Contract growers and orchard farms want to spray from the air, without leaving tractor tracks. We want to offer them a battery-powered spraying drone of the 35 litre class that folds for transport.

1. Volume: 3,000 a year.
2. It carries 35 litres of spray, and must also fly when filled to the brim: 37.5 kg of liquid.
3. Without liquid, but with its battery, it weighs at most 65 kg.
4. Total lift is at least twice the full take-off weight, for gusts.
5. The battery suits our customers' chargers: 14 lithium cells in series, 52 V nominal, 60 V full. It gives at least 6 minutes of spraying at full load, weighs at most 15 kg, and is changed by one person without tools, also when the tank is full.
6. Packed, it fits 1,300 x 1,100 mm and 1,000 mm of height. One person folds it without tools. It must refuse to start if anything that folds isn't locked.
7. It sprays up to 20 L/min in total. The operator can change the droplet size in flight, and sees how much liquid is left.
8. The filling opening is at least 150 mm wide and can be used with the battery in place.
9. It flies set routes by day and at dusk, follows the ground, and sees obstacles.
10. With a full tank it stands safely on a slope of 15 degrees and survives a landing at 3 g.
11. It works from 0 to 40 °C, in sun, pesticide and fertiliser, and is hosed down every evening: IP66.
12. Works cost aim: 6,000 euros with one battery.

---

**Lifting 94 kg on one battery**

1. **Load cases.** I budget 56.8 kg for the aircraft. With 37.5 kg of liquid it takes off at 94.3 kg, or 925 N. Four rotors of 520 N give 2,080 N, 2.25 times the weight. Full thrust is the load case for arms and hinges; hover, at 231 N a rotor, is the case for heat and flight time.

2. **Four rotors of 1,430 mm.** Six rotors with the same disc area would be 1,168 mm across, but need half as many motors, controllers and hinges again. The cost aim rules them out. Four of 1,200 mm would raise the hover current from 215 to about 256 A, and leave barely 6 minutes. The price of four is that the aircraft can't lose one. As it then falls, the field and a strip round it, wider than a fall can carry, must be clear of people while it flies; that width has to be worked out. The flight board must hold it over the field, and turn away when its sensors see anyone. Front and rear discs pass about 25 mm apart in plan.

3. **Direct drive.** Ideal hover power is 231^1.5 / √(2 x 1.225 x 1.606) = 1.77 kW a rotor, so about 2.5 kW at the shaft. At some 1,650 rpm that is 14.5 N m, against 18 N m rated. Full thrust needs 14.5 x 520/231 = 33 N m, against 36 N m peak. A gearbox would add wear for torque that the 138 mm stator already gives. Two 6003 bearings carry the shaft. Each rotor is rolled 5 degrees about its arm for yaw.

4. **Moulded blades.** At 24,000 a year, moulded blades of glass-filled nylon, PA6-GF30, serve the cost aim better than laid-up carbon. A solid 16 mm root would void in the mould, so 2 mm flutes core it. The estimated stress at the bore is 57 MPa at 2,500 rpm. Damp PA6-GF30 breaks at about 110; fatigue, creep and the shank's bending have to be worked out before release.

**Folding arms that carry full thrust**

5. **Sideways, in two storeys.** Arms that fold down would hit the ground: the front pins are 576 mm up and the rotors 757 mm away. So the arms swing 134 degrees alongside the frame. The front pair sits 64 mm higher; a rear tube (radius 24) then passes 2 mm under the front hinge ears (38 below their axis).

6. **Tube.** A 48 x 44 mm carbon tube sees 520 N x 702 mm = 365 N m at its sleeve. With a section modulus of 3,190 mm³ that is 114 MPa.

7. **Hinge and latch.** A die-cast A380 block holds a 10 mm hardened pin in two ears, 10 mm thick but only about 7.5 mm in the wells for the pin's head and clip. Opposite, a lever hooks a second pin, goes over centre, and is held by a sprung catch. Two adjustable pads take up play. One block, turned over for the other hand, serves all four corners, so one die makes 12,000 a year. A proximity switch at each lever blocks the start.

8. **Frame.** Two 60 mm box beams and two ported side extrusions meet in the hinge blocks. A welded frame would soften at its most loaded corners. Thrust puts 520 N x 523 mm = 272 N m on each side-beam joint, about 245 after the weight of arm and motor. Two M8 class 10.9 screws through a steel plate hold it: at their least preload, 16 kN each, the joint stays shut up to 350 N m.

**A tank that is weighed, beside a battery that lifts out**

9. **Tank ahead, battery behind.** The cap stays 29 mm clear of the battery's path, and the tank's back 6 mm. Grooves stiffen that back. The tank is rotationally moulded HDPE, 3 mm thick: at 3,000 a year its cheap tool outweighs the faster cycle of blow moulding.

10. **Liquid left.** The tank rests on four 50 kg load cells and pegs into rubber bushes. Nothing else may carry it, so the shoulder covers stand off it.

11. **Spray.** A pressure nozzle ties droplet size to flow. Two spinning discs under each rear rotor separate them; the outer runs at π x 0.085 m x 278/s = 74 m/s. Each pump has 200 W; 10 L/min at 3.5 bar takes 58 W, before the pump's losses. The 5 mm feed bore is the tight spot, at 8.5 m/s.

12. **Battery.** Fourteen 29 Ah pouch cells weigh 9.0 kg, the pack about 12 kg. It slides down two guides onto a floating connector, under two quarter-turn latches. Full thrust takes about 730 A, so it is limited to the pack's 750 A for 3 s. That is at 52 V, and the pack sags: twice the weight needs 730 x 52 x (2/2.25)^1.5 / 750 = 42 V under load, which must be checked against the cells' resistance. The pack's lid, base, plug and handle nuts are to be bedded in silicone all round, which isn't drawn. IP66's jet, 100 L/min from a 12.5 mm nozzle, strikes at 13.6 m/s and presses with 0.9 bar, four times as hard as IP65's; a cured bead holds about 10.

**Wash water, heat and sight**

13. **Pods.** Each controller sits in a closed casting whose finned lid has 0.043 m². For 30 W I estimate 35 to 47 K over the air. The motors stay open for cooling and drain through four 4 mm holes each.

14. **Nose and tail.** Lidar, camera, lamps and upper radar share one folded bracket on a cast electronics box; a lower radar hangs from the landing gear. Two satellite antennas 348 mm apart give heading. The power board lies under the tail cover.

15. **Landing gear.** Two bent 26.9 mm tubes stand 534 mm apart. With the centre of mass taken at 600 mm, tipping starts at atan(267/600) = 24 degrees. At 3 g each leg takes 694 N. Its foot lies up to 142 mm beyond the socket's end along the aircraft and 75 mm outboard of it, a lever of 161 mm, which gives about 147 MPa there if the crossbars don't help. 6063-T6 yields at about 170, and a landing on two legs would double the stress. The tubes need a thicker wall, or a sum that shows the crossbars' share.

**Making**
- Die-cast A380, then machined: hinge blocks, knuckles, levers, motor mounts, bases and bells, heat sinks, blade carriers, leg sockets, electronics box, battery lid. They need draft and even walls.
- Sawn extrusion or tube: beams, battery case, crossbars.
- Laser-cut sheet: tail tray, nose bracket, saddles, and joint, back and end plates, which need no tool of their own. The blades' clamp plates are stamped.
- Moulded: ASA covers for sun, PA6-GF30 fittings, PPS-GF40 discs, TPU arm clips, foam pods.
- Turned: motor shafts and spacers, and nozzle spindles, cans, caps and necks. The nozzle's hollow shaft is ground from pipe.
- Bought: arm tubes, stators and magnets, bearings, pump motors, valves, sensors, connectors.

**Assembly**
1. Bolt and bond hinge blocks into the cross beams; screw the side beams between them.
2. Fit clips, load cells, couplings and guides.
3. Build the arms. Supply leads, command lead and, at the rear, the hose run inside the tube, with three loose turns for the fold. Pin each arm to its block.
4. Fit electronics, shoulders, nose, landing gear, power board and tail.
5. Lower the tank in and snap in its two hoses.
6. Fit the blades, then the battery.

For service, an arm comes off with one clip and pin once its leads, and at the rear its hose, are released and drawn out. With the battery out and its plugs and hoses undone, the tank lifts out of its bushes.

**Check against the brief**
1. Volume: processes suit 3,000 a year.
2. 35 litres: the tank holds an estimated 37.4 to the brim, to be tested by filling. 37.5 kg: met in the lift calculation.
3. Mass: met, 56.8 kg by budget; to be weighed.
4. Lift: 2.25 times take-off weight, for 3 s at a time at 52 V; not shown for a sagging pack, and to be tested.
5. Battery: 14 cells, met. 29 Ah at 245 A lasts 7.1 minutes to empty, so 6 minutes leave little reserve: to be tested. About 12 kg, no tools: met. Changing it beside a full, warm tank: to be tested, with only 6 mm between them.
6. Packed 1,170 x 990 x 900 mm: met. Folding takes no tools; by one person, to be tested. Lock check: met for the four arms, missed for the blades, which also fold but are held by friction alone and have no sensor. Each blade needs a lock for its open position that opens by hand, and each pod a sensor that blocks the start unless both are shut, however the rotor stands. Their effect on balance, and on the blades' roots, which then take the drag as bending, has to be worked out.
7. Flow and droplets: to be tested. Liquid left: weighed by the load cells; accuracy in flight to be tested.
8. Filling opening: met, 177 mm inside the basket, with the cap 29 mm clear of the battery.
9. Routes by day and at dusk, following the ground, and obstacles: to be tested.
10. Slope: met, 24 degrees. Landing: not shown until the legs' wall is settled, then to be tested.
11. Heat, sun and chemicals: to be tested, and so is the flight time at 0 °C, where cells give less. IP66: to be tested on the airframe, and on the pack by itself, since it comes out before washing.
12. Cost: not costed; the parts must be priced before release. Four rotors, one hinge die, moulded blades and the tank's process serve it.

Weakest spot in flight: the hinge ears. I estimate 117 to 138 MPa at their roots against a yield of 160, which the bore edges reach under the pin. They need a load test first. The roots' 160/138 = 1.16 is short of the usual 1.5, and a broken ear drops the aircraft. The ears must get thicker toward the inside, by an amount still to be worked out, and the knuckle between them narrower.

The model that follows has neither the blades' locks and sensors nor the thicker ears and narrower knuckle yet, and its landing gear tubes still have a wall of 1.6 mm. All of these must be settled before its release.

design.py (build123d, millimetres) builds the pieces and their assembly, and ends with product, the parts list, where each made piece names the folder of its shop programs. Its other words: bodies: what moves as one, the first standing still; joins: how the copies of a body hold; joints: a tree, each at 0 in the pose drawn; stops: copies that meet at the end of a range; springs: their two ends; cables: drawn only; order: each copy with the way it comes from, and how far; show: about six seconds of the product at work; yearly: how many are made in a year; spec: the ratings, loads, sizes and flows of such a product; drives: what moves each axis; tools: tool points with their payload; balances: it walks, flies, swims or balances. Part 1 of 6:

FILE: design.py
"""Folding four-rotor spraying drone, 35 litre class. The nose points to -y."""

import functools
import math
from collections import namedtuple

from build123d import *


# ---------------------------------------------------------------- sizes
# Airframe
ARM_ANGLE = 36  # from the cross beams
ELBOW_X, ELBOW_Y = 180, 242  # where an arm's axis meets its cross beam's
FRONT_Z, REAR_Z = 576, 512  # the front arms fold over the rear ones
BLOCK_LENGTH, ARM_LENGTH = 82, 756  # elbow to hinge face, hinge face to rotor
MOTOR_ROLL = 5  # about the arm, for yaw authority
FOLD = 134
BEAM, BEAM_WALL, BEAM_END = 60, 2.5, 143
SIDE_X, SIDE_W, SIDE_DROP, SIDE_WALL = 156, 22, 51, 6
SIDE_COVE = 16, 16, 2.5  # two coves run along each face between the rows of screws: from the middle, wide and deep
SIDE_Z, SIDE_END = (FRONT_Z + REAR_Z) / 2, ELBOW_Y - BEAM / 2
SIDE_IN, SIDE_OUT, SIDE_TOP = SIDE_X - SIDE_W / 2, SIDE_X + SIDE_W / 2, FRONT_Z + BEAM / 2  # its end bears on the whole height of the front block
SIDE_ROOF, JOINT_PLATE = 5, (20, 43, 8)  # the plate under each pair of M8 screws reaches out to the block's walls
PORT_OFFSET = 11  # screw ports above and below each hinge block's middle
TENON, TENON_LENGTH = 54.7, 50
TENON_BOLTS = [(129, 14), (105, -14)]  # x, and the way toward the middle of the frame
BEAM_CABLE_X, BEAM_CABLE_DROP, BEAM_CABLE_D = 68, 14, 26
BEAM_RIB_Z, BEAM_RIB_T = 14, 6.5  # the outer wall is this thick where screws go in

# Arm hinge: x along the arm from the hinge face, y toward the side that it folds to
BLOCK, BLOCK_BODY, BLOCK_WALL = 66, 64, 5
LATCH_Y, OVER_CENTRE = -38, 1.2  # within 3 degrees of shut the hook's pull draws the lever home
HINGE_PIN, HOOK_PIN, LEVER_PIN, CATCH_PIN = (0, 36), (-12, LATCH_Y), (8, LATCH_Y - OVER_CENTRE), (131, -31)
LUG_R, FORK, FORK_OUTSIDE, LEVER_W = 14, 56, 76, 24
LUG_END, LUG_CORNER, LUG_SWEEP = 28, 5, 18.5  # the lug is a box, whose corner swings through the fork
LATTICE, LATTICE_RIB, LATTICE_DEPTHS = (-11, 25.5, 23), 2.6, (12, 12, 20, 19, 11)  # from, to and half height of the crossed ribs on its side
RAIL_INSIDE, RAIL_END, RAIL_RAMP = 21.5, -60, 22  # each ear runs back along the block as a rail, and ramps down into the elbow
PIN_D, PIN_BUSH_D, PIN_BUSH_L = 10, 12, 14
PIN_GRIP, PIN_WELL = 71, 17  # head and clip lie in open wells in the ears, since the rear arms fold past 2 below the front ones
FACE_GAP, STOP_SCREWS = 2, [(-27, -27), (-27, 27)]  # two rest pads in the knuckle bear on solid corners of the block, and take up the play of the latch
STOP_HEAD, STOP_HEAD_T, STOP_BOSS = 11, 1.6, 12
SWITCH_FRONT, SWITCH_SCREW, SWITCH_LEAD, SWITCH_T = -28, -45, -53, 6  # the rotors start only when all four switches see their levers
FLAG_END, FLAG_W, FLAG_GAP = -38, 10, 1.7  # a flag on the hook swings straight away from the switch, and is out of its 2.5 range 1.1 degrees from shut
LEVER_SWING, CATCH_SWING = 35, 22
TUBE_D, TUBE_WALL, TUBE_START = 48, 2, 10
SLEEVE_D, SLEEVE_END, SLEEVE_SCREW = 57, 54, 36
COLLAR_X, COLLAR_LENGTH, COLLAR_D = 113, 22, 54
CATCH_W, SPRING_X, SPRING_LENGTH, SPRING_D, SPRING_WIRE = 14, 9.5, 14, 5, 0.5
SHELL_SCREWS = [(-38, 14), (-38, -14)]
CLIP_Y, CLIP_W, CLIP_SCREW = 108, 20, 18
WHIP_X, WHIP_DROP, WHIP_L, WHIP_HEAD, WHIP_SEAT = 243, 46, 124, 14, 8  # a radio antenna hangs from an eye under each lower clip

# Motor and pod: z along the rotor from the tube's axis, x outward
MOUNT_L, MOUNT_W, MOUNT_R, MOUNT_WALL = 116, 96, 24, 3
MOUNT_RIM, DECK, SOCKET_END, SOCKET_FLOOR, SOCKET_D = -12, 38, -146, -61, 56
NECK_TOP, NECK_BOLTS = 34, [(-130, 0), (-102, 0)]
SINK_T, FIN_TIP, FIN_PITCH, FIN_T = 4, -32, 7, 3
STALK_TOP = FIN_TIP - 6  # the stalk stands on four feet, and air passes between it and the fins
SINK_SCREWS = [(x, y) for x in (-25, 25) for y in (-42, 42)]
STALK_SCREWS = [(x, y * FIN_PITCH) for x in (-15, 15) for y in (-4.5, 4.5)]
HOSE_HOLE, DRIVER_HOLE, SUPPLY_HOLE, DRIVER_HOLE_D = (41, 0), (17.5, 28.5), (-17.5, 28.5), 10
DRIVER_LEADS = [(2.5, (-2.4, -1.1)), (3.4, (2.1, -1.3)), (2.5, (0.1, 2.7))]  # the nozzle driver's serial line, motors and valve, across the first hole
SUPPLY_LEADS = [(3, (2.2, 0)), (3, (-2.2, 0))]  # its plus and minus of 1.5 mm2, across the second
SINK_WAYS = [(35.3, 2), (35.3, -2)]  # where the leads of motors and valve pass the heat sink beside the hose
LEAD_R, LEAD_ANGLE, LEAD_PITCH = 56.2, 35, 6  # where the phase leads pass the deck
POWER_D, BUS_D, PHASE_D, THIN_D = 6.3, 4, 5, 3  # cables; a phase lead is the winding's own bundle of enamelled wire in a thin sleeve
PLUG_HOLES = [(POWER_D, (-6.5, 11)), (POWER_D, (-6.5, 3)), (BUS_D, (5.5, -3.5)), (10, (8.2, 6.5))]  # plus, minus, CAN and hose at an arm tube's end
POD_SCREWS, POD_SCREW_Z = (-20, 20), 31
MOTOR_PCD = 64  # 4 x M6
STATOR_D, STATOR_BORE, STATOR_Z, STATOR_H, SLOTS, POLES = 138, 96, 60, 25, 36, 42
RING_D, RING_Z, RING_H = 146, 57, 31
BELL_D, BELL_RIM, BELL_TOP = 151, 49, 103
SEAM_Z, SEAM_W, SEAM_DEPTH, SPOT_Z = 53, 0.8, 0.5, 91  # a fine groove over the bell's rim, and six balancing spots
SHAFT_D, BEARING_D, BEARING_W, BEARING_Z = 17, 35, 10, (41, 77)  # two 6003
SHAFT_HEAD = 26
CARRIER_SCREWS = [(x, y) for x in (-12, 12) for y in (-21, 21)]
ROTOR_D, BLADE_PIN, BLADE_Z, ROOT_T, ROOT_D, BUSH_D, WASHER_T, PLATE_T = 1430, 45, 126, 16, 54, 18, 1.2, 4
PAD_D = 42  # of the carrier's pads and the friction washers
WAVE_GAP, WAVE_FREE = 1.6, 3  # the wave spring that gives each blade its friction is solid at 0.4
PAD_Z, PLATE_Z = BLADE_Z - ROOT_T / 2 - WASHER_T, BLADE_Z + ROOT_T / 2 + WASHER_T + WAVE_GAP
BLADE_SWING, BLADE_STOP = 90, 104  # stowed, and where a blade meets the carrier's posts
ESC_L, ESC_W, ESC_NOTCH, ESC_SCREWS = 104, 70, (28.5, 13), [(x, y) for x in (-47, 47) for y in (-30, 30)]  # notched for the hose
BOARD_T, PIN_HOLE, LUG_HOLE, POLE_PITCH = 1.6, 4.3, 8.4, 11
BRIDGES, BRIDGE_Y = (-28, -6, 16), 11.6
ESC_SUPPLY, ESC_BUS, ESC_NOZZLE, ESC_SERIAL = [(-46, -19.5), (-46, -19.5 + POLE_PITCH)], (-45.5, -0.3), (-45.5, 16.4), (-45.5, 23)
NOZZLE_PITCH = 5  # between the poles of an XT30 plug
ESC_PHASES, PHASE_LEAD_Z = [(x - 4.6, BRIDGE_Y) for x in BRIDGES], -1
BANK_L, BANK_W, BANK_AT, BANK_RISE = 80, 24, (2, -24), 8  # the DC link stands on a board of its own, over the processor
BANK_PLACES = [(i * POLE_PITCH, j * POLE_PITCH / 2) for i in range(-3, 4) for j in (-1, 1)]  # the first and the last are its posts

# Nozzle, under a rear motor and in its frame
NOZZLE_D, CAN_LENGTH, CAN_TOP, CAP_H = 48, 70, -133, 22
SPIGOT_D, SPIGOT, LOCK_ANGLES = 42, 8, (100, 260)  # plain pilots, sealed with retaining compound; two set screws clock and lock each
CAN_BORE, CAN_STATOR, CAN_SEAT, SMALL_BEARING_D = 34, (40, 66), 26, 19
SMALL_SEAT = SMALL_BEARING_D - 0.01
NECK_Z, STALK_FLOOR = CAN_TOP - 2 * CAN_LENGTH, CAN_TOP + CAP_H
WIRE_R, FEED_R, FEED_Z, VALVE_X = 13.5, 13.2, -9, 44
CAP_SCREWS = [(16 * math.cos(math.radians(a)), 16 * math.sin(math.radians(a))) for a in (0, 120, 240)]
DISC_D, INNER_DISC_D, INNER_DISC_Z, OUTER_DISC_Z = 85, 68, -299, -303.5
SPINDLE_D, SPINDLE_TOP, SPINDLE_TIP, SPINDLE_FLAT = 6, -116, -310.5, 1.5
SPINDLE_STEP, SPINDLE_NOSE, DISC_WASHER_T = OUTER_DISC_Z + 4, 4, 0.8  # the outer disc is clamped against this shoulder
QUILL_D, QUILL_BORE, QUILL_TOP, QUILL_END = 10, 7, -206, INNER_DISC_Z + 3.5  # under its end a bearing steadies the spindle
QUILL_GROUND = QUILL_D + 0.004

# Landing gear: each hoop lies in a plane that leans in
GEAR_D, GEAR_WALL, GEAR_X, GEAR_LEAN = 26.9, 1.6, 267, 9.5
GEAR_BEND = 60
HOOP = [(175, 498), (416, 114), (392, 0), (266, 0), (176, 103)]  # top, knee, toe, heel, arch
LEG_SLEEVE, LEG_BOLT = 50, 28
LEG_SCREWS = [(145, REAR_Z), (143, SIDE_Z), (176, SIDE_Z)]
BAR_D, BAR_WALL, BAR_GAP, FRONT_BAR, REAR_BAR = 20, 1.5, 16, 214, 335  # the last two: down the leg
TEE_BOLTS, PEG_D = [(40, 0), (25, 19), (20, -19)], 5
LOW_RADAR_X, LOW_RADAR_DROP, LOW_RADAR_D, LOW_RADAR_L = 66, 78, 97, 146
LOW_RADAR_SCREWS = [(0, 26), (-23, -13), (23, -13)]

# Tank
TANK_WALL, TANK_SPLIT, TANK_FRONT, TANK_BROW, TANK_BACK = 3, -72, -135, -205, 64
SUMP_Z, TANK_FOOT, TANK_LEDGE, TANK_TOP = 189, 222, 609, 769
FILLER, FILLER_D, FILLER_TOP, BEAD_Z = (80, TANK_SPLIT), 200, 812, 791  # to one side, clear of the battery
LEDGE_R, LEDGE_Z, LEDGE_SLOPE = 94.5, 783, 22  # a groove round the neck leaves a ledge inside for the basket
BASKET_D, BASKET_DEPTH, SCREEN_L = 180, 110, 60
SUMP_BACK, DRAIN_X, DRAIN_Y, DRAIN_D = (10, 6, 40), 92, -58, 14  # y of a sump's end, and how far it has moved in and up there; a drain lies at the foot of this slope
CHANNEL_Y, COLUMN_BACK = -128, TANK_BACK - 5
BACK_GROOVES, BACK_RIB, BACK_RIB_DRAFT = (378, 456, 566), (228, 36, 15), 30  # heights, then length, width and depth: they keep the full tank's back off the battery
BACK_SWELL = (298, 96, 10)  # height, width and rise of a rib that stands out below the battery, and passes it when the tank is lifted
CORNER_X, CORNER_Z, CORNER_REACH = 155, 682, 94  # the chest's four corners are notched from below, and the tank is lifted by them
PUMP_AT, PUMP_TILT, PUMP_PCD, PUMP_HEAD = (90, -110, 225), 32, 78, 22
TANK_DRAFT = 1
METER_Z, FERRULE_END, HOSE_X, HOSE_Y = 410, 56, 23, -153
METER_SCREWS = [(x, METER_Z + z) for x in (-37, 37) for z in (-18, 18)]
TANK_PLUG, HOSE_D, TANK_HOSE_D = (69, 484), 10, 14
HOSE_CLIPS, UNDER_Z = (-50, 90), 476  # the hose's way under a side beam
COUPLING_Y, COUPLING_SLANT, COUPLING_BARREL, HOSE_PLUG_END = -166, 18, (-10, 20), 54  # the tank's hoses plug into slanted barrels under the side beams' front ends
COUPLING_END, COUPLING_SCREWS, COLLET_LIP = 14, (-15, 22), 16  # the outlet points back, and the screws of the foot lie clear of it
CELL_X, CELL_REACH, CELL_SCREWS, CELL_Z = SIDE_OUT + 10, 66, (-42, -56), FRONT_Z + PORT_OFFSET  # load cells
SADDLE_L, SADDLE_X = 40, (-27, 7)  # spreads a cell's force under the ledge
TANK_PEG, PEG_BUSH, PEG_COLLAR = 5, 13, 2.5  # the tank clicks into a rubber bush in each cell, which gives 2 each way, and lifts out
INSERT_D, INSERT_L, SOCKET_CORE = 6, 10.5, (5.4, 14)  # heat-set inserts, in blind sockets that pins form and one jig drills to size
CELL_Y, CELL_TOP = (TANK_SPLIT - CELL_REACH, TANK_SPLIT + CELL_REACH), TANK_LEDGE + 1.15
CELL_LEAD_Y, CELL_LEAD_Z = CELL_Y[1] - 42, 597  # where their lead enters a side beam

# Battery
PACK_W, PACK_D, PACK_H, PACK_Y, PACK_Z = 249, 139, 305, 139.5, 366
CASE_W, CASE_D, CASE_WALL, CASE_Z, CASE_H = 243, 133, 3, 16, 258
CASE_PORTS = [(x, y) for x in (-115, 115) for y in (-60, 60)]
GROOVE_W, GROOVE_X, CASE_FLUTE = 30, 114.5, (28, 51, 4.5)
GUARD_H, GUARD_FROM = 21, 19
GUARD_PLAY = 1.1  # on each side, for the scatter of the extrusion and of the moulded base
CELLS, POUCH_T, POUCH_W, POUCH_H = 14, 13.2, 120, 226
CELL_PAD, END_PLATE_W, END_PLATE_T, LINER = 2.5, 104, 2, 0.45  # at half their thickness the pads have taken 9% of swelling
CELL_PITCH = POUCH_T + CELL_PAD
STACK = CELLS * CELL_PITCH - CELL_PAD
HANDLE_X, HANDLE_D, HANDLE_H, HANDLE_BEND = 60, 10, 30, 18
BMS_L, BMS_W, BMS_SCREWS = 180, 104, [(x, y) for x in (-57, 3, 84) for y in (-47.5, 47.5)]
BMS_CELLS, BMS_OUT, BMS_BALANCE, BMS_BUTTON = (-72, 30), (10, -30), (52, 42), (30, -44)
BMS_PROBE, BMS_BUS, PACK_VENT = (38, -9), (50, -45), (30, -40)
TERMINALS = [(x, -y) for x, y in (BMS_CELLS, BMS_OUT)]  # the board hangs face down; a plugged hole in the lid over each takes the key
TERMINAL_D, TERMINAL_FLANGE, TERMINAL_T, TERMINAL_RISE, EYE_W, EYE_T = 18, 24, 4, 2, 18, 3
TERMINAL_HOLE = TERMINAL_D + 0.2
CONE_D, CONE_T = 18, 2.2  # a conical washer keeps up the pressure on each 300 A joint, and no laminate lies in the clamp
PROBES = [0.5 - CELLS / 2 + k for k in (1, 7, 12)]  # the cells that carry a thermistor, in pitches from the middle
SWITCH_X, TRENCH_W, TRENCH_PITCH = -27, 40, 8  # the lid dips onto the back of the pack's switch, and has fins there
BUTTON_AT = (BMS_BUTTON[0], -BMS_BUTTON[1])
PLUG_Z, PACK_HOLE_Z, PACK_HOLE_D, PLUG_SCREWS = 585, 255, 30, [(x, z) for x in (-30, 30) for z in (609, 623)]
FUSE_X, FUSE_Z = (20, 88), 256  # on the inside of the case's front wall
GUIDE_SCREWS = [(x, z) for x in (-22, 22) for z in (SIDE_Z, FRONT_Z)]
GUIDE_PLAY, LOCK_REACH = (1, 0.6), 22.5  # across and along the aircraft, on each side; two turn latches lock the pack in
LOCK_SCREWS, LOCK_FOOT = (-15, 15), 5  # two screws through its foot clock each latch

# Nose and tail
SHELL_WALL, SHEET = 2.5, 3
PLATE_Y = -ELBOW_Y - BEAM / 2 - SHEET  # front of the avionics back plate
BOX_W, BOX_Z, BOX_FRONT = 156, (497, 678), -352
BOX_SCREWS = [(x, z) for x in (-72, 72) for z in (514, 661)]
PLATE_SCREWS = [(x, FRONT_Z + z) for x in (-61, 61) for z in (-BEAM_RIB_Z, BEAM_RIB_Z)]
LIDAR_SCREWS = [(x, z) for x in (-54, 54) for z in (562, 630)]
WING_SCREWS = [(x, z) for x in (-57, 57) for z in (648, 667)]
COMPUTER_SCREWS = [(x, z) for x in (-36, 36) for z in (545, 655)]
NOSE_CABLES, COAX_HOLE = [(-54, 610), (54, 610)], (58, 625)
FC_L, FC_W, FC_Z, FC_SCREWS = 104, 80, 622, [(x, y) for x in (-47, 47) for y in (-35, 35)]
STANDOFF, GEL_MOUNT = 12, 9
FC_INLET, FC_OUTLET_X, FC_OUTLETS, FC_COMPUTER, FC_LATCH = (10, -30), 42, (-21, -9, 3), (0, 30), (24, -16)
BRACKET_Z, BRACKET_REACH = (535, 696), -430
DOME_Y, DOME_D, DOME_RING, DOME_FOOT, HEIGHT = -386, 96, 106, 762, 900
NOSE_TOP, NOSE_LEAN, NOSE_SCREW_Z = 770, 26, 752
RADAR_SCREWS = [(x, DOME_Y + y) for x in (-25, 25) for y in (-18, 14)]
PANE_W, PANE_H, PANE_T, PANE_AT, PANE_LEAN = 72, 146, 3, (0, -448, 604), 8.7
LAMP_X, LAMP_FACE, LAMP_TILT, LED_PITCH = 56, (-410, 508), 15, 12
LAMP_CABLES = [(-LAMP_X, -374), (LAMP_X, -374)]
LAMP_SCREWS, CAMERA_SCREWS = [(0, -402), (0, -388)], [(-12, -380), (12, -380)]
ANTENNA_AT, ANTENNA_Z, COAX_X = (-6, -24), 104, -72  # from the front elbow, like the next
BAND_TOP, BAND_LEDGE, BAND_FOOT, JAW_Z, CHIN_Z = 44, 19, -38, -73, -87
SHOULDER_SEAM = BAND_FOOT + SHELL_WALL  # the shells meet along the band's lower edge
TRAY_Z, TRAY_T = REAR_Z + BEAM / 2, 4
TAIL_TOP, TAIL_SCREWS = 648, [(-48, 359), (48, 359), (-139, 332), (139, 332)]
SOCKET_Y, SOCKET_SCREWS = 234, (-42, 42)
PDB_L, PDB_W, PDB_Y, PDB_SCREWS = 160, 68, 306, [(x, y) for x in (-75, 75) for y in (-26, 26)]
PDB_LUG, PDB_REAR, PDB_FRONT = (11, -20), [(66, -21), (66 - POLE_PITCH, -21), (42, -24)], [(66, -3), (66, POLE_PITCH - 3), (66, -12.1)]  # plus, minus, CAN; on both sides
TRAY_WAYS = [(POWER_D, (5.5, 0)), (POWER_D, (-1.5, 0)), (BUS_D, (-7.5, 0)), (BUS_D, (-1, 9)), (THIN_D, (6, 7.5))]  # plus, minus, CAN, tank or radar, and latch switch, through the tray
LEAD_NOTCH, FORWARD_LEADS = (20, 15), [(POWER_D, (154.2, 545.6)), (POWER_D, (157.8, 550.9)), (BUS_D, (153.2, 555.3)), (BUS_D, (158.8, 556.4))]  # plus, minus, CAN and 12 V, where they enter a side beam
PDB_NOSE, PDB_TANK, PDB_CELLS, PDB_RADAR, PDB_LATCH, PDB_PACK, PDB_PULSE = (64.9, 21.2), (29, -10.6), (52, 24), (12, 26), (75.2, 3), (0, -4.2), (-22, 29.5)

PITCH = {3: 0.5, 4: 0.7, 5: 0.8, 6: 1, 8: 1.25}
X, Y, Z = Vector(1, 0, 0), Vector(0, 1, 0), Vector(0, 0, 1)
CUT, COMMON = Mode.SUBTRACT, Mode.INTERSECT
FACING = Plane.XZ  # sketches in x and z; its levels run toward the nose


# ---------------------------------------------------------------- sketches and features
def polar(r, degrees):
    return r * math.cos(math.radians(degrees)), r * math.sin(math.radians(degrees))


def slope(degrees):
    return math.tan(math.radians(degrees))


def oblong(w, h, r=0, at=(0, 0)):
    return [(at[0] + a * w / 2, at[1] + b * h / 2, r) for a, b in ((1, 1), (-1, 1), (-1, -1), (1, -1))]


def span(x0, x1, y0, y1, r=0):
    return oblong(abs(x1 - x0), abs(y1 - y0), r, ((x0 + x1) / 2, (y0 + y1) / 2))


def across_x(half):
    """An outline from its half on one side of the x axis."""
    return half + [(p[0], -p[1], *p[2:]) for p in reversed(half) if p[1]]


def across_y(half):
    return half + [(-p[0], *p[1:]) for p in reversed(half) if p[0]]


def rotated(points, degrees):
    c, s = polar(1, degrees)
    return [(p[0] * c - p[1] * s, p[0] * s + p[1] * c, *p[2:]) for p in points]


def sketch(points, level=0.0, inset=0.0, on=Plane.XY):
    """The face inside corners (x, y) or (x, y, radius), moved in by inset."""
    if sum(a[0] * b[1] - a[1] * b[0] for a, b in zip(points, points[1:] + points[:1])) < 0:
        points = points[::-1]
    spots, corners, edges = [Vector(p[0], p[1], level) for p in points], [], []
    for i, p in enumerate(points):
        come, go = (spots[i] - spots[i - 1]).normalized(), (spots[(i + 1) % len(spots)] - spots[i]).normalized()
        turn = math.atan2(come.cross(go).Z, come.dot(go))
        tip = spots[i] + (Z.cross(come) + Z.cross(go)) * (inset / (1 + come.dot(go)))
        r = max(p[2] - inset * math.copysign(1, turn), 0.3) if len(p) > 2 and p[2] else 0
        run = r * math.tan(abs(turn) / 2)
        corners.append((tip - come * run, tip + (go - come).normalized() * (r / math.cos(turn / 2) - r), tip + go * run) if run > 1e-6 else (tip, None, tip))
    for (a, middle, b), following in zip(corners, corners[1:] + corners[:1]):
        if middle is not None:
            edges.append(Edge.make_three_point_arc(a, middle, b))
        if (following[0] - b).length > 1e-5:
            edges.append(Edge.make_line(b, following[0]))
    return Face(Wire(edges)).moved(on.location)


def drafted(points, z0, z1, draft=1.0, inset=0.0, on=Plane.XY):
    """A prism from z0 that narrows toward z1."""
    if not draft:
        return Solid.extrude(sketch(points, z0, inset, on), on.z_dir * (z1 - z0))
    ends = sketch(points, z0, inset, on), sketch(points, z1, inset + abs(z1 - z0) * slope(draft), on)
    return Solid.make_loft([end.outer_wire() for end in ends], ruled=True)


def pad(points, z0, z1, draft=1.0, inset=0.0, on=Plane.XY, mode=Mode.ADD):
    add(drafted(points, z0, z1, draft, inset, on), mode=mode)


def pads(outlines, z0, z1, draft=1.0, on=Plane.XY, mode=Mode.ADD):
    add([drafted(points, z0, z1, draft, 0, on) for points in outlines], mode=mode)


def stack(points, levels, on=Plane.XY, mode=Mode.ADD):
    """A loft of one outline through (level, inset) pairs."""
    loft([sketch(points, z, inset, on) for z, inset in levels], ruled=True, mode=mode)


def parted(points, z0, z1, draft=1.0, parting=0.0, on=Plane.XY, mode=Mode.ADD):
    """A prism with draft both ways from the parting; a negative draft makes a waisted hole."""
    stack(points, [(z, abs(z - parting) * slope(draft)) for z in (z0, parting, z1)], on, mode)


def cone(d, z0, z1, draft=0.0, at=(0, 0), on=Plane.XY):
    base = Plane(on.from_local_coords((*at, z0)), on.x_dir, on.z_dir * math.copysign(1, z1 - z0))
    if draft:
        return Solid.make_cone(d / 2, d / 2 - abs(z1 - z0) * slope(draft), abs(z1 - z0), base)
    return Solid.make_cylinder(d / 2, abs(z1 - z0), base)


def posts(d, z0, z1, draft=0.0, at=((0, 0),), on=Plane.XY, mode=Mode.ADD):
    """Round bosses or holes, d across at z0."""
    add([cone(d, z0, z1, draft, spot, on) for spot in at], mode=mode)


def revolved(profile, on=Plane.XY, arc=360):
    """A profile of (radius, level) corners, turned about the plane's z."""
    return Solid.revolve(sketch(profile, on=Plane(on.origin, on.x_dir, -on.y_dir)), arc, Axis(on.origin, on.z_dir))


def turned(profile, on=Plane.XY, mode=Mode.ADD, arc=360):
    add(revolved(profile, on, arc), mode=mode)


def both_hands(solid):
    return [solid, solid.mirror(Plane.YZ)]


Bore = namedtuple("Bore", "at along d depth tap tap_depth ream pitch", defaults=(0, 0, 0, 0))


def tapped(at, along, size, length, through=False):
    return Bore(at, along, round(size - PITCH[size], 1), length + (3.5 if through else 3) * PITCH[size] + 0.3 * size, size, length + 2 * PITCH[size] * through)


def reamed(at, along, d, depth):
    return Bore(at, along, round(d - 0.2, 1), depth + 3, ream=d)


def drill(bores):
    """Drilled, tapped and reamed holes; depth is to the drill's point."""
    cutters = []
    for b in bores:
        r = (b.ream or b.d) / 2
        mouth = [(b.tap / 2, -1), (b.tap / 2, b.tap_depth), (r, b.tap_depth)] if b.tap else [(r, -1)]
        cutters.append(revolved([(0, -1), *mouth, (r, b.depth - r / slope(59)), (0, b.depth)], Plane(b.at, z_dir=b.along)))
    add(cutters, mode=CUT)


# ---------------------------------------------------------------- centre frame
CROSS_BEAM_BORES = [
    *(Bore((s * x, y, BEAM / 2), -Z, 6.6, BEAM + 4) for s in (1, -1) for x, y in TENON_BOLTS),
    *(Bore((s * BEAM_CABLE_X, 0, BEAM / 2), -Z, BEAM_CABLE_D, BEAM + 10) for s in (1, -1)),
    *(Bore((x, ELBOW_Y - SOCKET_Y, -BEAM / 2), Z, 6, 6) for x in SOCKET_SCREWS),  # drains in front; room for the socket's screws at the back
    Bore((0, -BEAM / 2, -BEAM_CABLE_DROP), Y, 20, 14),
    *(tapped((x, -BEAM / 2, z - FRONT_Z), Y, 5, BEAM_RIB_T, True) for x, z in PLATE_SCREWS),
]


def cross_beam_section():
    with BuildSketch() as section:
        add(sketch(oblong(BEAM, BEAM, 3)))
        add(sketch(oblong(BEAM, BEAM, 3), inset=BEAM_WALL), mode=CUT)
        add([sketch(span(1 - BEAM / 2, BEAM_RIB_T - BEAM / 2, z - 5, z + 5, 1)) for z in (-BEAM_RIB_Z, BEAM_RIB_Z)])
    return section.face()


def make_cross_beam():
    with BuildPart() as beam:
        extrude(cross_beam_section().moved(Plane.YZ.location), BEAM_END, both=True)
        drill(CROSS_BEAM_BORES)
    return beam.part


PORTS = [z - SIDE_Z + s * PORT_OFFSET for z in (REAR_Z, FRONT_Z) for s in (-1, 1)]
CLIPS = [(-CLIP_Y, REAR_Z), (CLIP_Y, FRONT_Z)]
SIDE_BEAM_BORES = [
    *(Bore((0, s * SIDE_END, z), Y * -s, 6.8, 30, 8, 24) for s, ports in ((1, PORTS[:2]), (-1, PORTS[2:])) for z in ports),
    *(tapped((SIDE_W / 2, s * y, z - SIDE_Z), -X, 6, SIDE_W, True) for s in (1, -1) for y, z in LEG_SCREWS),
    *(tapped((SIDE_W / 2, y + s * CLIP_SCREW, z - SIDE_Z), -X, 5, SIDE_W, True) for s in (1, -1) for y, z in CLIPS),
    *(tapped((SIDE_W / 2, PACK_Y + y, z - SIDE_Z), -X, 5, SIDE_W, True) for y, z in GUIDE_SCREWS),
    *(tapped((SIDE_W / 2, y - dy * math.copysign(1, TANK_SPLIT - y), CELL_Z - SIDE_Z), -X, 5, SIDE_W, True) for y in CELL_Y for dy in CELL_SCREWS),
    *(tapped((0, y, -SIDE_DROP), Z, 4, 5, True) for y in (*(COUPLING_Y + dy for dy in COUPLING_SCREWS), *HOSE_CLIPS)),
    *(tapped((0, PACK_Y + dy, SIDE_TOP - SIDE_Z), -Z, 5, SIDE_ROOF, True) for dy in LOCK_SCREWS),
    *(Bore((s * SIDE_W / 2, CELL_LEAD_Y, CELL_LEAD_Z - SIDE_Z), X * -s, 6, SIDE_WALL + 3) for s in (1, -1)),
]


def side_beam_section():
    """Four screw ports in webs, with a cable way between the middle two and a small one under the roof."""
    top = SIDE_TOP - SIDE_Z
    with BuildSketch() as section:
        add(sketch(across_y([(SIDE_W / 2, -SIDE_DROP, 4), (SIDE_W / 2, top, 2)])))
        add([sketch([(s * (SIDE_W / 2 + 1), z - SIDE_COVE[1] / 2 - 2), (s * (SIDE_W / 2 - SIDE_COVE[2]), z - 3, 6), (s * (SIDE_W / 2 - SIDE_COVE[2]), z + 3, 6), (s * (SIDE_W / 2 + 1), z + SIDE_COVE[1] / 2 + 2)])
             for s in (1, -1) for z in (-SIDE_COVE[0], SIDE_COVE[0])], mode=CUT)
        for low, high in zip(PORTS, [*(z - 6.4 for z in PORTS[1:]), top - SIDE_ROOF]):
            add(sketch(span(-SIDE_W / 2 + SIDE_WALL, SIDE_W / 2 - SIDE_WALL, low + 6.4, high, 1.5)), mode=CUT)
        with Locations(*[(0, z) for z in PORTS]):
            Circle(3.4, mode=CUT)
    return section.face()


def make_side_beam():
    with BuildPart() as beam:
        extrude(side_beam_section().moved(FACING.location), SIDE_END, both=True)
        drill(SIDE_BEAM_BORES)
    return beam.part


JOINT_PLATE_OUTLINE, JOINT_PLATE_HOLES = oblong(*JOINT_PLATE[:2], 3), [(8.5, (0, s * PORT_OFFSET)) for s in (1, -1)]


def make_joint_plate():
    """Its screws are class 10.9. 30 N m gives each 16 to 25 kN, and at the least the joint stays shut up to 350 N m; full thrust puts 245 on it."""
    with BuildPart() as plate:
        pad(JOINT_PLATE_OUTLINE, 0, JOINT_PLATE[2], 0)
        add([cone(d, 0, JOINT_PLATE[2], at=spot) for d, spot in JOINT_PLATE_HOLES], mode=CUT)
    return plate.part


# A hinge block has its origin at the elbow, x along the cross beam and y toward the middle of the frame.
ON_ARM = Plane(polar(BLOCK_LENGTH, -ARM_ANGLE), polar(1, -ARM_ANGLE), Z)
ARM_END = Plane(ON_ARM.origin, ON_ARM.y_dir, ON_ARM.x_dir)
PIN_SIDE = Plane(ON_ARM.origin, ON_ARM.x_dir, -ON_ARM.y_dir)
SHOULDER_X, PORT_X = BEAM_END - ELBOW_X, SIDE_X - ELBOW_X


def on_arm(*point):
    return tuple(ON_ARM.from_local_coords(point))


BLOCK_BORES = [
    reamed(on_arm(*HINGE_PIN, PIN_GRIP / 2), -Z, PIN_D, PIN_GRIP + 2),
    reamed(on_arm(*HOOK_PIN, BLOCK / 2), -Z, 7.98, BLOCK + 2),
    tapped(on_arm(SWITCH_SCREW, -BLOCK / 2, 0), ON_ARM.y_dir, 3, BLOCK_WALL + 0.6, True),
    Bore(on_arm(SWITCH_LEAD, -BLOCK / 2, 0), ON_ARM.y_dir, 3, BLOCK_WALL + 3),
    *(tapped((x - ELBOW_X, y, s * TENON / 2), Z * -s, 6, 7, True) for s in (1, -1) for x, y in TENON_BOLTS),
    *(Bore((PORT_X, BEAM / 2, s * PORT_OFFSET), -Y, 8.5, 12) for s in (1, -1)),
    *(tapped(on_arm(*spot, s * BLOCK / 2), Z * -s, 4, BLOCK_WALL + 0.5, True) for s in (1, -1) for spot in SHELL_SCREWS),
]
BLOCK_CORE, THROAT_END = 23.5, -76.5


def tenon_trough():
    """The cable way in the tenon, open to one side, where the key also reaches the side beam's screws. Two ribs in it take the cross beam's screws."""
    high, rib = BLOCK_CORE + 1, BLOCK_CORE - 2.1
    trough = drafted(across_x([(-200, high, 2), (-144, high), (-140, rib), (-126, rib), (-122, high), (THROAT_END, high, 2)]), 90, -BLOCK_CORE, 0.7, on=PIN_SIDE)
    return trough.split(FACING.offset(-BLOCK_CORE), Keep.TOP)


def lever_slot():
    hook, flag = LEVER_W / 2 + 0.8, FLAG_W / 2 + 1.5
    return drafted(across_x([(0.6, hook), (SWITCH_FRONT, hook, 3), (SWITCH_FRONT, flag, 2), (FLAG_END - 1.5, flag, 3)]), 50, 26, 1, on=PIN_SIDE)


def fork_gap():
    """Between the rails and the ears, where the knuckle's lug swings; it opens by 0.7 degrees a side."""
    mouth, floor, half = HINGE_PIN[1] + LUG_R + 4, HINGE_PIN[1] - LUG_SWEEP - 0.5, FORK / 2 - 0.3
    plan = [(-BLOCK_BODY - 4, mouth), (-BLOCK_BODY - 4, BLOCK / 2), (-LUG_SWEEP - 0.4, BLOCK / 2), (-LUG_SWEEP - 0.1, floor), (LUG_R + 2, floor), (LUG_R + 2, mouth)]
    wedge = across_x([(floor - 1, half), (mouth + 1, half + (mouth - floor + 2) * slope(0.7))])
    return drafted(plan, -BLOCK, BLOCK, 0, on=ON_ARM) & drafted(wedge, -2 * BLOCK_BODY, BLOCK_BODY, 0, on=ARM_END)


def rail_flutes():
    """They core the rails where these cross the block's corners."""
    return [drafted(span(RAIL_END - 5, -12, 25.3, 30.3, 2.4), s * (FORK_OUTSIDE / 2 + 0.1), s * (BLOCK / 2 - 0.8), 6, on=ON_ARM) for s in (1, -1)]


@functools.cache
def make_hinge_block(drilled=True):
    h, b, knee, inside = BLOCK / 2, BEAM / 2, BEAM / 2 * slope(ARM_ANGLE / 2), BLOCK / 2 - BLOCK_WALL
    ear = [(RAIL_END, h + 2), (-16, HINGE_PIN[1] + LUG_R, 40), (LUG_R, HINGE_PIN[1] + LUG_R, LUG_R - 0.1), (LUG_R, RAIL_INSIDE, LUG_R - 0.1), (RAIL_END, RAIL_INSIDE)]
    well = oblong(2 * PIN_WELL, PIN_WELL, PIN_WELL / 2 - 0.1, (PIN_WELL / 2, HINGE_PIN[1]))
    fin = [(-24, 1 - h), (-19, HOOK_PIN[1] - 8, 5), (-FACE_GAP, HOOK_PIN[1] - 8, 7), (-FACE_GAP, 1 - h)]
    room = across_x([(25.8, 24.2), (25, 25), (21.5, 25), (15.5, inside), (6 - inside, inside, 2), (-inside, inside - 6, 2)])
    throat = oblong(2 * BLOCK_CORE, 2 * BLOCK_CORE, 3)
    with BuildPart() as block:
        pad([(SHOULDER_X, -b), (-knee, -b), on_arm(-60, -b)[:2], on_arm(-60, b)[:2], (knee, b), (SHOULDER_X, b)], -b, b, 0)
        parted(span(SHOULDER_X, 100, -100, 100), -b, b, 0.7, mode=COMMON)
        pads([span(-BLOCK_BODY, -FACE_GAP, -h, h), fin], -h, h, 0, ON_ARM)
        add([drafted(ear, s * (FORK / 2 - 0.4), s * FORK_OUTSIDE / 2, 1, on=ON_ARM) for s in (1, -1)])
        for s in (1, -1):
            loft([sketch([(RAIL_INSIDE + 0.3, s * (b - 2)), (y, s * (b - 2)), (y - 0.2, s * z), (RAIL_INSIDE + 0.5, s * z)], x, on=ARM_END) for x, y, z in ((RAIL_END + 1, h + 1.8, FORK_OUTSIDE / 2 - 0.1), (RAIL_END - RAIL_RAMP, b - 0.8, b - 0.5))], ruled=True)
        add(rail_flutes(), mode=CUT)
        add([drafted(well, s * (FORK_OUTSIDE / 2 + 0.1), s * PIN_GRIP / 2, 5, on=ON_ARM) for s in (1, -1)], mode=CUT)
        parted(span(SHOULDER_X - TENON_LENGTH, SHOULDER_X + 2, -TENON / 2, TENON / 2, 1), -TENON / 2, TENON / 2)
        add([drafted(room, 0, 4 - BLOCK_BODY, 1, on=ARM_END), drafted(throat, 6 - BLOCK_BODY, THROAT_END - 3, 1, on=ARM_END), tenon_trough()], mode=CUT)
        fin_gaps = [drafted(span(-30, 5, s * (LEVER_W / 2 + 6.5), s * (h - 5.8)), 50, h, 0.7, on=PIN_SIDE) for s in (1, -1)]  # between the four fins for the pin that the lever hooks
        add([fork_gap(), lever_slot(), *fin_gaps], mode=CUT)
        pad(span(8 - BLOCK_BODY, -LUG_SWEEP - 6, -24, 24, 4), -h - 0.5, -h + 2.5, 5, on=PIN_SIDE, mode=CUT)  # sunk panel between the rails
        if drilled:
            drill(BLOCK_BORES)
    return block.part


# Folded, an arm's axis crosses the clip at this distance from the side beam.
PIN_X, PIN_Y = ELBOW_X + on_arm(*HINGE_PIN)[0], ELBOW_Y - on_arm(*HINGE_PIN)[1]
TOE_IN = FOLD - 90 - ARM_ANGLE
CLIP_REACH = PIN_X + HINGE_PIN[1] / polar(1, TOE_IN)[0] - (PIN_Y + CLIP_Y) * slope(TOE_IN) - SIDE_OUT
CLIP_BORES = [Bore((4, 0, s * CLIP_SCREW), -X, 5.5, 8) for s in (1, -1)]


def make_arm_clip(drilled=True, eye=False):
    """In TPU of 55 Shore D, whose soft jaws give way to a folded arm and hold it with about 80 N."""
    c, half = CLIP_REACH, CLIP_W / 2
    jaw = across_x([(0, 17), (c - 48, 18, 12), (c - 22, 39, 26), (c + 7, 37, 22), (c + 24, 28, 2.5), (c + 22, 22, 2)])
    cells = [(9 + 7.4 * i, y) for i in range(6) for y in ((-8.4, 0, 8.4) if i % 2 == 0 else (-12.6, -4.2, 4.2, 12.6))]
    cells += [(c + polar(r, a)[0], s * polar(r, a)[1]) for s in (1, -1) for r, a in ((31.5, 62), *((31, a) for a in range(76, 180, 15)), (39, 135), (39.5, 149))] + [(c - 31, 0)]
    with BuildPart() as clip:
        parted(jaw, -half, half)
        if eye:
            x = WHIP_X - SIDE_OUT
            parted([(x - 3.5, 35), (x - 3.5, WHIP_DROP - 5, 1.5), (x - 5.8, WHIP_DROP - 2.5, 4), (x - 5.8, WHIP_DROP + 5.8, 5.5), (x + 5.8, WHIP_DROP + 5.8, 5.5), (x + 5.8, WHIP_DROP - 2.5, 4), (x + 3.5, WHIP_DROP - 5, 1.5), (x + 3.5, 35)], -half, half)
            parted(oblong(4.4, 4.4, 2.2, (x, WHIP_DROP)), -half, half, -1, mode=CUT)
        parted(span(0, 4, -16, 16, 1), -CLIP_SCREW - 7, CLIP_SCREW + 7, 0.5)
        parted(oblong(TUBE_D + 3.2, TUBE_D + 1, TUBE_D / 2, (c + 1.6, 0)), -half - 1, half + 1, -1, mode=CUT)
        parted(across_x([(c + 8, 21.6), (c + 17, 21.5), (c + 28, 26)]), -half - 1, half + 1, -1, mode=CUT)
        pads([[(x + polar(3.2, a)[0], y + polar(3.2, a)[1]) for a in range(0, 360, 60)] for x, y in cells], half + 0.1, -half - 0.1, 0.6, mode=CUT)
        if drilled:
            drill(CLIP_BORES)
    return clip.part


def make_antenna_clip(drilled=True):
    return make_arm_clip(drilled, True)


# ---------------------------------------------------------------- landing gear
HOOP_PATH = HOOP + [(-x, y) for x, y in reversed(HOOP)]
HOOP_PLANE = Plane((GEAR_X, 0, GEAR_D / 2), Y, (polar(1, GEAR_LEAN)[0], 0, polar(1, GEAR_LEAN)[1]))
DOWN_LEG = (Vector(HOOP[1]) - Vector(HOOP[0])).normalized()
LEG = Plane(HOOP_PLANE.from_local_coords(HOOP[0]), HOOP_PLANE.x_dir * DOWN_LEG.X + HOOP_PLANE.y_dir * DOWN_LEG.Y, HOOP_PLANE.z_dir)  # the rear right one, x down the leg
ACROSS_TEE = HOOP_PLANE.to_local_coords(HOOP_PLANE.origin + X.cross(LEG.x_dir).normalized())


def leg_bores(down, way, d, depth=GEAR_D + 4):
    at = Vector(HOOP[0]) + DOWN_LEG * down - way * GEAR_D / 2
    return [Bore((s * at.X, at.Y, at.Z), Vector(s * way.X, way.Y, way.Z), d, depth) for s in (1, -1)]


HOOP_BORES = [*leg_bores(LEG_BOLT, -Z, 4.2, 6), *leg_bores(FRONT_BAR, ACROSS_TEE, PEG_D + 0.2), *leg_bores(REAR_BAR, ACROSS_TEE, PEG_D + 0.2)]


def make_gear_hoop():
    with BuildPart() as hoop:
        with BuildLine() as path:
            FilletPolyline(*HOOP_PATH, radius=GEAR_BEND)
        with BuildSketch(Plane(HOOP[0], z_dir=DOWN_LEG)):
            Circle(GEAR_D / 2)
            Circle(GEAR_D / 2 - GEAR_WALL, mode=CUT)
        sweep(path=path.wire())
        drill(HOOP_BORES)
    return hoop.part


LEG_FLANGE, LEG_OUTSIDE = 6, GEAR_D + 9


def leg_socket_bores(hand):
    """hand -1 is the mirrored socket."""
    flip = lambda p: (p.X, hand * p.Y, p.Z)
    inward = LEG.to_local_coords(LEG.origin - X)
    return [*(Bore(flip(LEG.to_local_coords(Vector(SIDE_OUT + LEG_FLANGE, y, z))), flip(inward), 6.6, 11) for y, z in LEG_SCREWS),
            tapped((LEG_BOLT, 0, LEG_OUTSIDE / 2), -Z, 4, 4.5, True)]

BEAM_FACE = Plane(LEG.to_local_coords(Vector(SIDE_OUT, 0, 0)), z_dir=LEG.to_local_coords(LEG.origin + X))


UPRIGHT = Plane((0, 0, 0), LEG.to_local_coords(LEG.origin + Y), Z)  # x along the side beam, y up it
LEG_FLANGE_OUTLINE = [(16, 9), (16, 56, 10), (1, 73, 10), (-23, 73, 5), (-39, 63, 5), (-39, -9, 8), (-22, -14, 6), (-13, -10)]
LEG_WEBS = [(-15, [(-6, 15), (16, 19, 40), (40, 34, 7), (50, 31, 5), (58, 11, 16), (71, 4)]), (12, [(10, 13), (34, 15, 10), (42, 3, 12), (54, 0)])]  # place, and its edge: up and out


def make_leg_socket(drilled=True, hand=1):
    """A deep bracket: two webs flare out from the sleeve and sweep back into a flange that is nearly as high as the side beam."""
    r = LEG_OUTSIDE / 2
    with BuildPart() as socket:
        pad(LEG_FLANGE_OUTLINE, -34, 4, 0.9, -0.5, UPRIGHT)
        split(bisect_by=BEAM_FACE.offset(LEG_FLANGE), keep=Keep.BOTTOM)
        pad(span(-5.5, 1, -r - 0.8, r + 0.8, 1), -r - 4, r - 2, 1.5)
        for x, edge in LEG_WEBS:
            low, high = edge[0][0], edge[-1][0]
            with BuildPart():
                pad(span(x - 2.7, x + 2.7, low - 1, high), -24, 36, 1.2, on=UPRIGHT)
                pad([(low - 3, -25), (low - 3, edge[0][1] - 1), *edge[1:], (high + 1, -25)], x - 4, x + 4, 0, on=Plane(UPRIGHT.origin, UPRIGHT.y_dir, UPRIGHT.x_dir), mode=COMMON)
        parted(span(-110, -0.5, -60, 60), -40, 40, 3, mode=COMMON)
        posts(LEG_OUTSIDE, -2.5, LEG_SLEEVE, on=Plane.YZ)
        turned([(0, LEG_SLEEVE - 6), (r, LEG_SLEEVE - 6), (r + 2, LEG_SLEEVE - 4), (r + 2, LEG_SLEEVE - 1), (r + 1, LEG_SLEEVE), (0, LEG_SLEEVE)], Plane.YZ)
        split(bisect_by=BEAM_FACE, keep=Keep.TOP)
        posts(GEAR_D + 1.2, LEG_SLEEVE, 0, 0.65, on=Plane.YZ, mode=CUT)
        if hand < 0:
            mirror(about=Plane.XZ, mode=Mode.REPLACE)
        if drilled:
            drill(leg_socket_bores(hand))
    return socket.part


def make_mirrored_leg_socket(drilled=True):
    return make_leg_socket(drilled, -1)


TEE_LEAN = math.degrees(math.asin(LEG.x_dir.X))  # of the leg against the crossbar's square
TEE_BOSS = 13.5


def tee_leg(hand):
    return Plane((0, 0, 0), Z, Vector(*reversed(polar(1, hand * TEE_LEAN))) * hand)


def tee_troughs(hand):
    return cone(GEAR_D, -36, 36, on=tee_leg(hand)) + cone(BAR_D, 0, 55, on=Plane.YZ)


def make_tee_half(hand=1):
    """x runs in along the crossbar, y up the leg. The halves stay 0.4 apart, so that their screws squeeze the tubes; a peg sits in the leg."""
    bolts = [(x, hand * y) for x, y in TEE_BOLTS]
    with BuildPart() as tee:
        posts(GEAR_D + 6, -33, 33, on=tee_leg(hand))
        posts(BAR_D + 6, 0, 52, on=Plane.YZ)
        bead = lambda r, z: [(0, z - 2.6), (r - 0.1, z - 2.6), (r + 1.2, z - 1.2), (r + 1.2, z + 1.2), (r - 0.1, z + 2.6), (0, z + 2.6)]
        add([*(revolved(bead(GEAR_D / 2 + 3, z), tee_leg(hand)) for z in (-30, 30)), revolved(bead(BAR_D / 2 + 3, 49), Plane.YZ)])  # beads at the ends
        split(bisect_by=Plane.XY.offset(0.2))
        pad([(x, hand * y, r) for x, y, r in ((12, 30, 0), (31, 24, 5), (36, 6, 0), (34, -6, 0), (26, -24, 5), (6, -30, 0))], 0.2, 4, 2)
        posts(9, 0.2, 7, 2, bolts[1:])
        posts(9.5, 8, TEE_BOSS, 2, bolts[:1])
        add(tee_troughs(hand), mode=CUT)
        posts(PEG_D, GEAR_D / 2 + 0.5, GEAR_D / 2 - 3, 2)
        posts(4.8, TEE_BOSS, 0, 0.5, bolts, mode=CUT)
    return tee.part


def make_mirrored_tee_half():
    return make_tee_half(-1)


def bar_reach(down):
    return (LEG.origin + LEG.x_dir * down).X


def bar_bores(down):
    return [Bore((s * (bar_reach(down) - TEE_BOLTS[0][0]), 0, BAR_D / 2), -Z, 4.5, BAR_D + 3) for s in (1, -1)]


def make_crossbar(down):
    with BuildPart() as bar:
        half = round(bar_reach(down) - BAR_GAP)
        posts(BAR_D, -half, half, on=Plane.YZ)
        posts(BAR_D - 2 * BAR_WALL, -half, half, on=Plane.YZ, mode=CUT)
        drill(bar_bores(down))
    return bar.part


def make_front_crossbar():
    return make_crossbar(FRONT_BAR)


def make_rear_crossbar():
    return make_crossbar(REAR_BAR)


HANGER_T, HANGER_HUB, HANGER_EAR = 4, 26, (17, 5)
HANGER_BORES = [Bore((-HANGER_EAR[1], HANGER_EAR[0], HANGER_HUB / 2), X, 4.5, 14), Bore((0, 0, HANGER_HUB), -Z, BAR_D - 0.25, HANGER_HUB + 9, ream=BAR_D)]


def make_radar_hanger(drilled=True):
    """A slit collar on the crossbar, at the origin, with the radar's plate below it."""
    with BuildPart() as hanger:
        pad(across_y([(10, 0), (20, 26 - LOW_RADAR_DROP + 18, 10), (46, 20 - LOW_RADAR_DROP, 24), (42, -LOW_RADAR_DROP - 46, 34)]), 0, HANGER_T, 2)
        posts(BAR_D + 7.5, 0, HANGER_HUB, 0.7)
        pad(span(-HANGER_EAR[1], HANGER_EAR[1], 10, HANGER_EAR[0] + 6, 1), 0, HANGER_HUB, 0.5)
        pads([span(s * 6 - 1.3, s * 6 + 1.3, -10, -44) for s in (1, -1)], 3, 11)
        posts(BAR_D - 0.4, HANGER_HUB, 0, 0.5, mode=CUT)
        pad(span(-1.5, 1.5, 5, 30), HANGER_HUB, 0, 0.5, mode=CUT)
        posts(4.6, HANGER_T, 0, 1, [(x, y - LOW_RADAR_DROP) for x, y in LOW_RADAR_SCREWS], mode=CUT)
        if drilled:
            drill(HANGER_BORES)
    return hanger.part


# ---------------------------------------------------------------- arm and latch
LUG_W, LEVER_LUG = FORK - 2.8, LEVER_W / 2 + 6.3  # with the bushes' flanges, 0.5 of play where the fork is narrowest
KNUCKLE_T, PAD_SEAT_T, SLEEVE_LAND, LUG_FACE = 5.5, 8, SLEEVE_D / 2 + 1, HINGE_PIN[1] + LUG_R
LUG_BLEND, SLOT_CORNER = 3, 1.5  # at the root of the hinge lug, and in the floor of the lever's slot
BUTTRESS_END = 20  # two ribs tie each rest pad's boss to the sleeve and to the lever's lug
KNUCKLE_BORES = [
    reamed((*HINGE_PIN, LUG_W / 2), -Z, PIN_BUSH_D - 0.02, LUG_W + 2),
    reamed((*LEVER_PIN, LEVER_LUG), -Z, 5.98, 2 * LEVER_LUG + 2),
    tapped((SLEEVE_SCREW, -SLEEVE_LAND, 0), Y, 5, 7, True),
    *(tapped((STOP_BOSS, *spot), -X, 6, STOP_BOSS, True) for spot in STOP_SCREWS),
]


def lattice_cells():
    """Two rows of triangles, whose ribs cross twice on the middle one. They go down to the ridge over the pin, and beside it toward the sleeve."""
    start, end, high = LATTICE
    step, boss = (end - start) / 4, PIN_BUSH_D / 2 + 2.6
    zigzag = [(start, 0), *((start + k * step, high * (1 - k % 2)) for k in range(5)), (end, 0)]
    cells = [drafted([(x, s * z, 2.4) for x, z in zigzag[k:k + 3]], -LUG_FACE - 0.1, depth - LUG_FACE, 1.2, LATTICE_RIB / 2 - 0.2, FACING) for k, depth in enumerate(LATTICE_DEPTHS) for s in (1, -1)]
    ridge = drafted([(-30, HINGE_PIN[1] - 18), (1.6, HINGE_PIN[1] + 13.6, boss), (21.5, HINGE_PIN[1] - 18)], -LUG_W, LUG_W, 0)
    return [cell - ridge for cell in cells]


def lug_pockets():
    return [drafted(span(3, 8.8, 21.8, 28.4, 2), s * LUG_W / 2, s * 14, 2) for s in (1, -1)]


def make_knuckle(drilled=True):
    h, r, slot = BLOCK / 2, SLEEVE_D / 2, LEVER_W / 2 + 0.3
    ribs = [span(-32.5, -28, 14, 23.3, 1), [(-23.3, 32.5, 1), (-23.3, 28, 1), (-21.5, 28, 1), (-14.5, 22, 0), (-8, 25, 0), (-18, 32.5, 4)]]
    with BuildPart() as knuckle:
        notch = HINGE_PIN[1] - LUG_R - 1
        pad(across_x([(-h, h, 5), (notch, h, 3), (notch, LUG_W / 2 - 0.5)]), 0, KNUCKLE_T, 2, on=Plane.YZ)
        pad(oblong(26, 2 * h - 0.5, 5, (13.2 - h, 0)), 1, PAD_SEAT_T, 2, on=Plane.YZ)  # thicker under the rest pads
        posts(STOP_HEAD + 0.6, 1, STOP_BOSS, 2, STOP_SCREWS, Plane.YZ)
        pads([[(y, s * z, corner) for y, z, corner in rib] for rib in ribs for s in (1, -1)], 1, BUTTRESS_END, 1.5, Plane.YZ)
        posts(SLEEVE_D + 0.85, 1, SLEEVE_END, 0.7, on=Plane.YZ)
        pad([(-LUG_R, LUG_FACE, LUG_CORNER), (-LUG_R, notch + 2.5, LUG_R - 2), (0, notch + 0.5, LUG_BLEND), (0, 12), (LUG_END + 0.6, 12), (LUG_END, LUG_FACE, 2)], -LUG_W / 2, LUG_W / 2, 0)
        add(lattice_cells(), mode=CUT)
        pad(span(-20, -SLEEVE_LAND - 0.35, -4.6, 4.6, 1), TUBE_START, SLEEVE_SCREW + 6, 0.8, on=Plane.YZ)  # land for the screw's thread, under the lever
        pad(span(-r - 0.2, -20, 2 - LEVER_LUG, LEVER_LUG - 2), 1, BUTTRESS_END - 1, 1, on=Plane.YZ)  # bridges the lever's lugs, under the lever
        with BuildPart():  # lugs for the lever
            pad([(0.5, -18), (0.8, LEVER_PIN[1] - 7, 6.8), (14, LEVER_PIN[1] - 7, 6.8), (30, -18)], -LEVER_LUG, LEVER_LUG, 0)
            parted(span(-60, 0, -LEVER_LUG, LEVER_LUG), 0, 31, 1, LEVER_PIN[0], Plane.YZ, COMMON)
            parted(span(-60, 1, -slot, slot), 0, 31, -1, TUBE_START, Plane.YZ, CUT)
        posts(TUBE_D + 1.15, SLEEVE_END, TUBE_START, 0.7, on=Plane.YZ, mode=CUT)
        posts(TUBE_D - 4.5, -1, TUBE_START, 2, on=Plane.YZ, mode=CUT)
        pad(across_x([(27.5, 10.5, 3), (19, 13), (10, 13)]), -LUG_R, TUBE_START - 3, 1, on=Plane.YZ, mode=CUT)  # the lug's root is cored out between the bushes
        posts(5.4, -1, 7, 1.5, [(17.2, s * 20.6) for s in (1, -1)], Plane.YZ, CUT)  # cores the corners behind the tube's seat
        for s in (1, -1):  # and these the corners beside it
            pad([(y, s * z, 1.3) for y, z in ((28.6, 9.5), (28.6, 23.2), (19.2, 23.2))], LUG_END + 1, TUBE_START + 1, 1.5, on=Plane.YZ, mode=CUT)
        pad(span(29.3, 34.6, -7.5, 7.5, 2), LUG_END + 1, 19.5, 2, on=Plane.YZ, mode=CUT)
        add(lug_pockets(), mode=CUT)
        pad(across_x([(TUBE_START, slot, SLOT_CORNER), (0, slot + TUBE_START * slope(1))]), 15, h + 1, 0, on=FACING, mode=CUT)
        if drilled:
            drill(KNUCKLE_BORES)
        else:
            for s in (1, -1):
                posts(PIN_BUSH_D - 0.5, s * LUG_W / 2, 0, 0.9, [HINGE_PIN], mode=CUT)
            posts(4.6, 0, STOP_BOSS, 2, STOP_SCREWS, Plane.YZ, CUT)
    return knuckle.part


HOOK_REACH, LEVER_TIP = LEVER_PIN[0] - HOOK_PIN[0] + 4, CATCH_PIN[0] - LEVER_PIN[0] + 1.6
HOOK_T, HOOK_TOP = 11.5, 25  # behind the pin, and beside it
LEVER_BORES = [reamed((0, 0, LEVER_W / 2), -Z, 6.03, LEVER_W + 2)]


def make_latch_lever(drilled=True):
    """About its pin. The hook reaches behind the block's pin from the inside and draws the hinge faces together."""
    up, back, flag = OVER_CENTRE, -HOOK_REACH - HOOK_T, FLAG_GAP - BLOCK / 2 - LEVER_PIN[1]
    blade = [(-3, -13, 1.5), (12, -13, 20), (58, up - 3.5, 60), (LEVER_TIP, up - 2.1, 0.4), (LEVER_TIP, up + 2, 0.8), (58, up + 1.5, 60), (11, -8.6, 16), (-3, -8.4, 1.5)]
    hook = [(7, -10), (7, 6.5, 6.5), (-4.5, 9, 4), (-17, HOOK_TOP, 6), (back, HOOK_TOP, 12), (back + 3, up - 4.5, 4), (-HOOK_REACH - 0.25, up - 4.5, 1.5), (-HOOK_REACH, up + 4.1, 3.9), (-13, up + 4.1, 7), (-10.5, -3, 4), (-2, -10)]
    with BuildPart() as lever:
        parted(blade, -21, 21)
        pad(across_x([(-5, 20.5), (28, 20.5, 10), (52, 9.5, 20), (94, 9.5), (102, CATCH_W / 2), (LEVER_TIP + 2, CATCH_W / 2)]), -20, 20, 0, on=FACING, mode=COMMON)
        parted(hook, -LEVER_W / 2, LEVER_W / 2)
        parted(span(FLAG_END - LEVER_PIN[0], back + 5, flag, flag + 3.5, 1), -FLAG_W / 2, FLAG_W / 2)
        parted([(4, -10), (12, -10), (56, up), (4, 2.5)], -2, 2, 3)
        for s in (1, -1):  # the hook is cored along its neutral line
            pad([(-31.4, 7.4, 1.3), (-28.6, 6.2, 1.3), (-25, 13.5, 8), (-14.7, 13.5, 4), (-8.9, 5.5, 1.3), (-6.4, 7.2, 1.3), (-13.2, 16.6, 6), (-26.9, 16.6, 10)], s * LEVER_W / 2, s * 3, 2.5, mode=CUT)
        parted(oblong(4.4, 2.8, 1.3, (2.6, -6.4)), -LEVER_W / 2, LEVER_W / 2, -1.5, mode=CUT)
        if drilled:
            drill(LEVER_BORES)
        else:
            for s in (1, -1):
                posts(5.4, s * LEVER_W / 2, 0, 1.5, mode=CUT)
    return lever.part


TONGUE, CATCH_EAR = -COLLAR_D / 2, CATCH_W / 2 + 3.3
COLLAR_BORES = [Bore((CATCH_PIN[0] - COLLAR_X, CATCH_PIN[1], CATCH_EAR), -Z, 3, 2 * CATCH_EAR + 2), Bore((CATCH_PIN[0] - COLLAR_X + SPRING_X, TONGUE, 0), Y, SPRING_D + 0.3, 6)]


def make_latch_collar(drilled=True):
    end = CATCH_PIN[0] - COLLAR_X + 18
    with BuildPart() as collar:
        posts(COLLAR_D, 0, COLLAR_LENGTH, 0.8, on=Plane.YZ)
        pad(span(TONGUE - 0.1, -20, -CATCH_EAR, CATCH_EAR), 0, end, 0.5, on=Plane.YZ)
        pad(span(LATCH_Y + 1.95, -22, -1.8, 1.8), 0, CATCH_PIN[0] - COLLAR_X - 4, 0.5, on=Plane.YZ)  # rest for the lever, and stop for the catch
        pads([span(-36, -22, s * (CATCH_W / 2 + 0.15), s * CATCH_EAR) for s in (1, -1)], 0, end - 6, 0.5, Plane.YZ)
        posts(TUBE_D + 0.95, end, 0, 0.7, on=Plane.YZ, mode=CUT)
        if drilled:
            drill(COLLAR_BORES)
    return collar.part
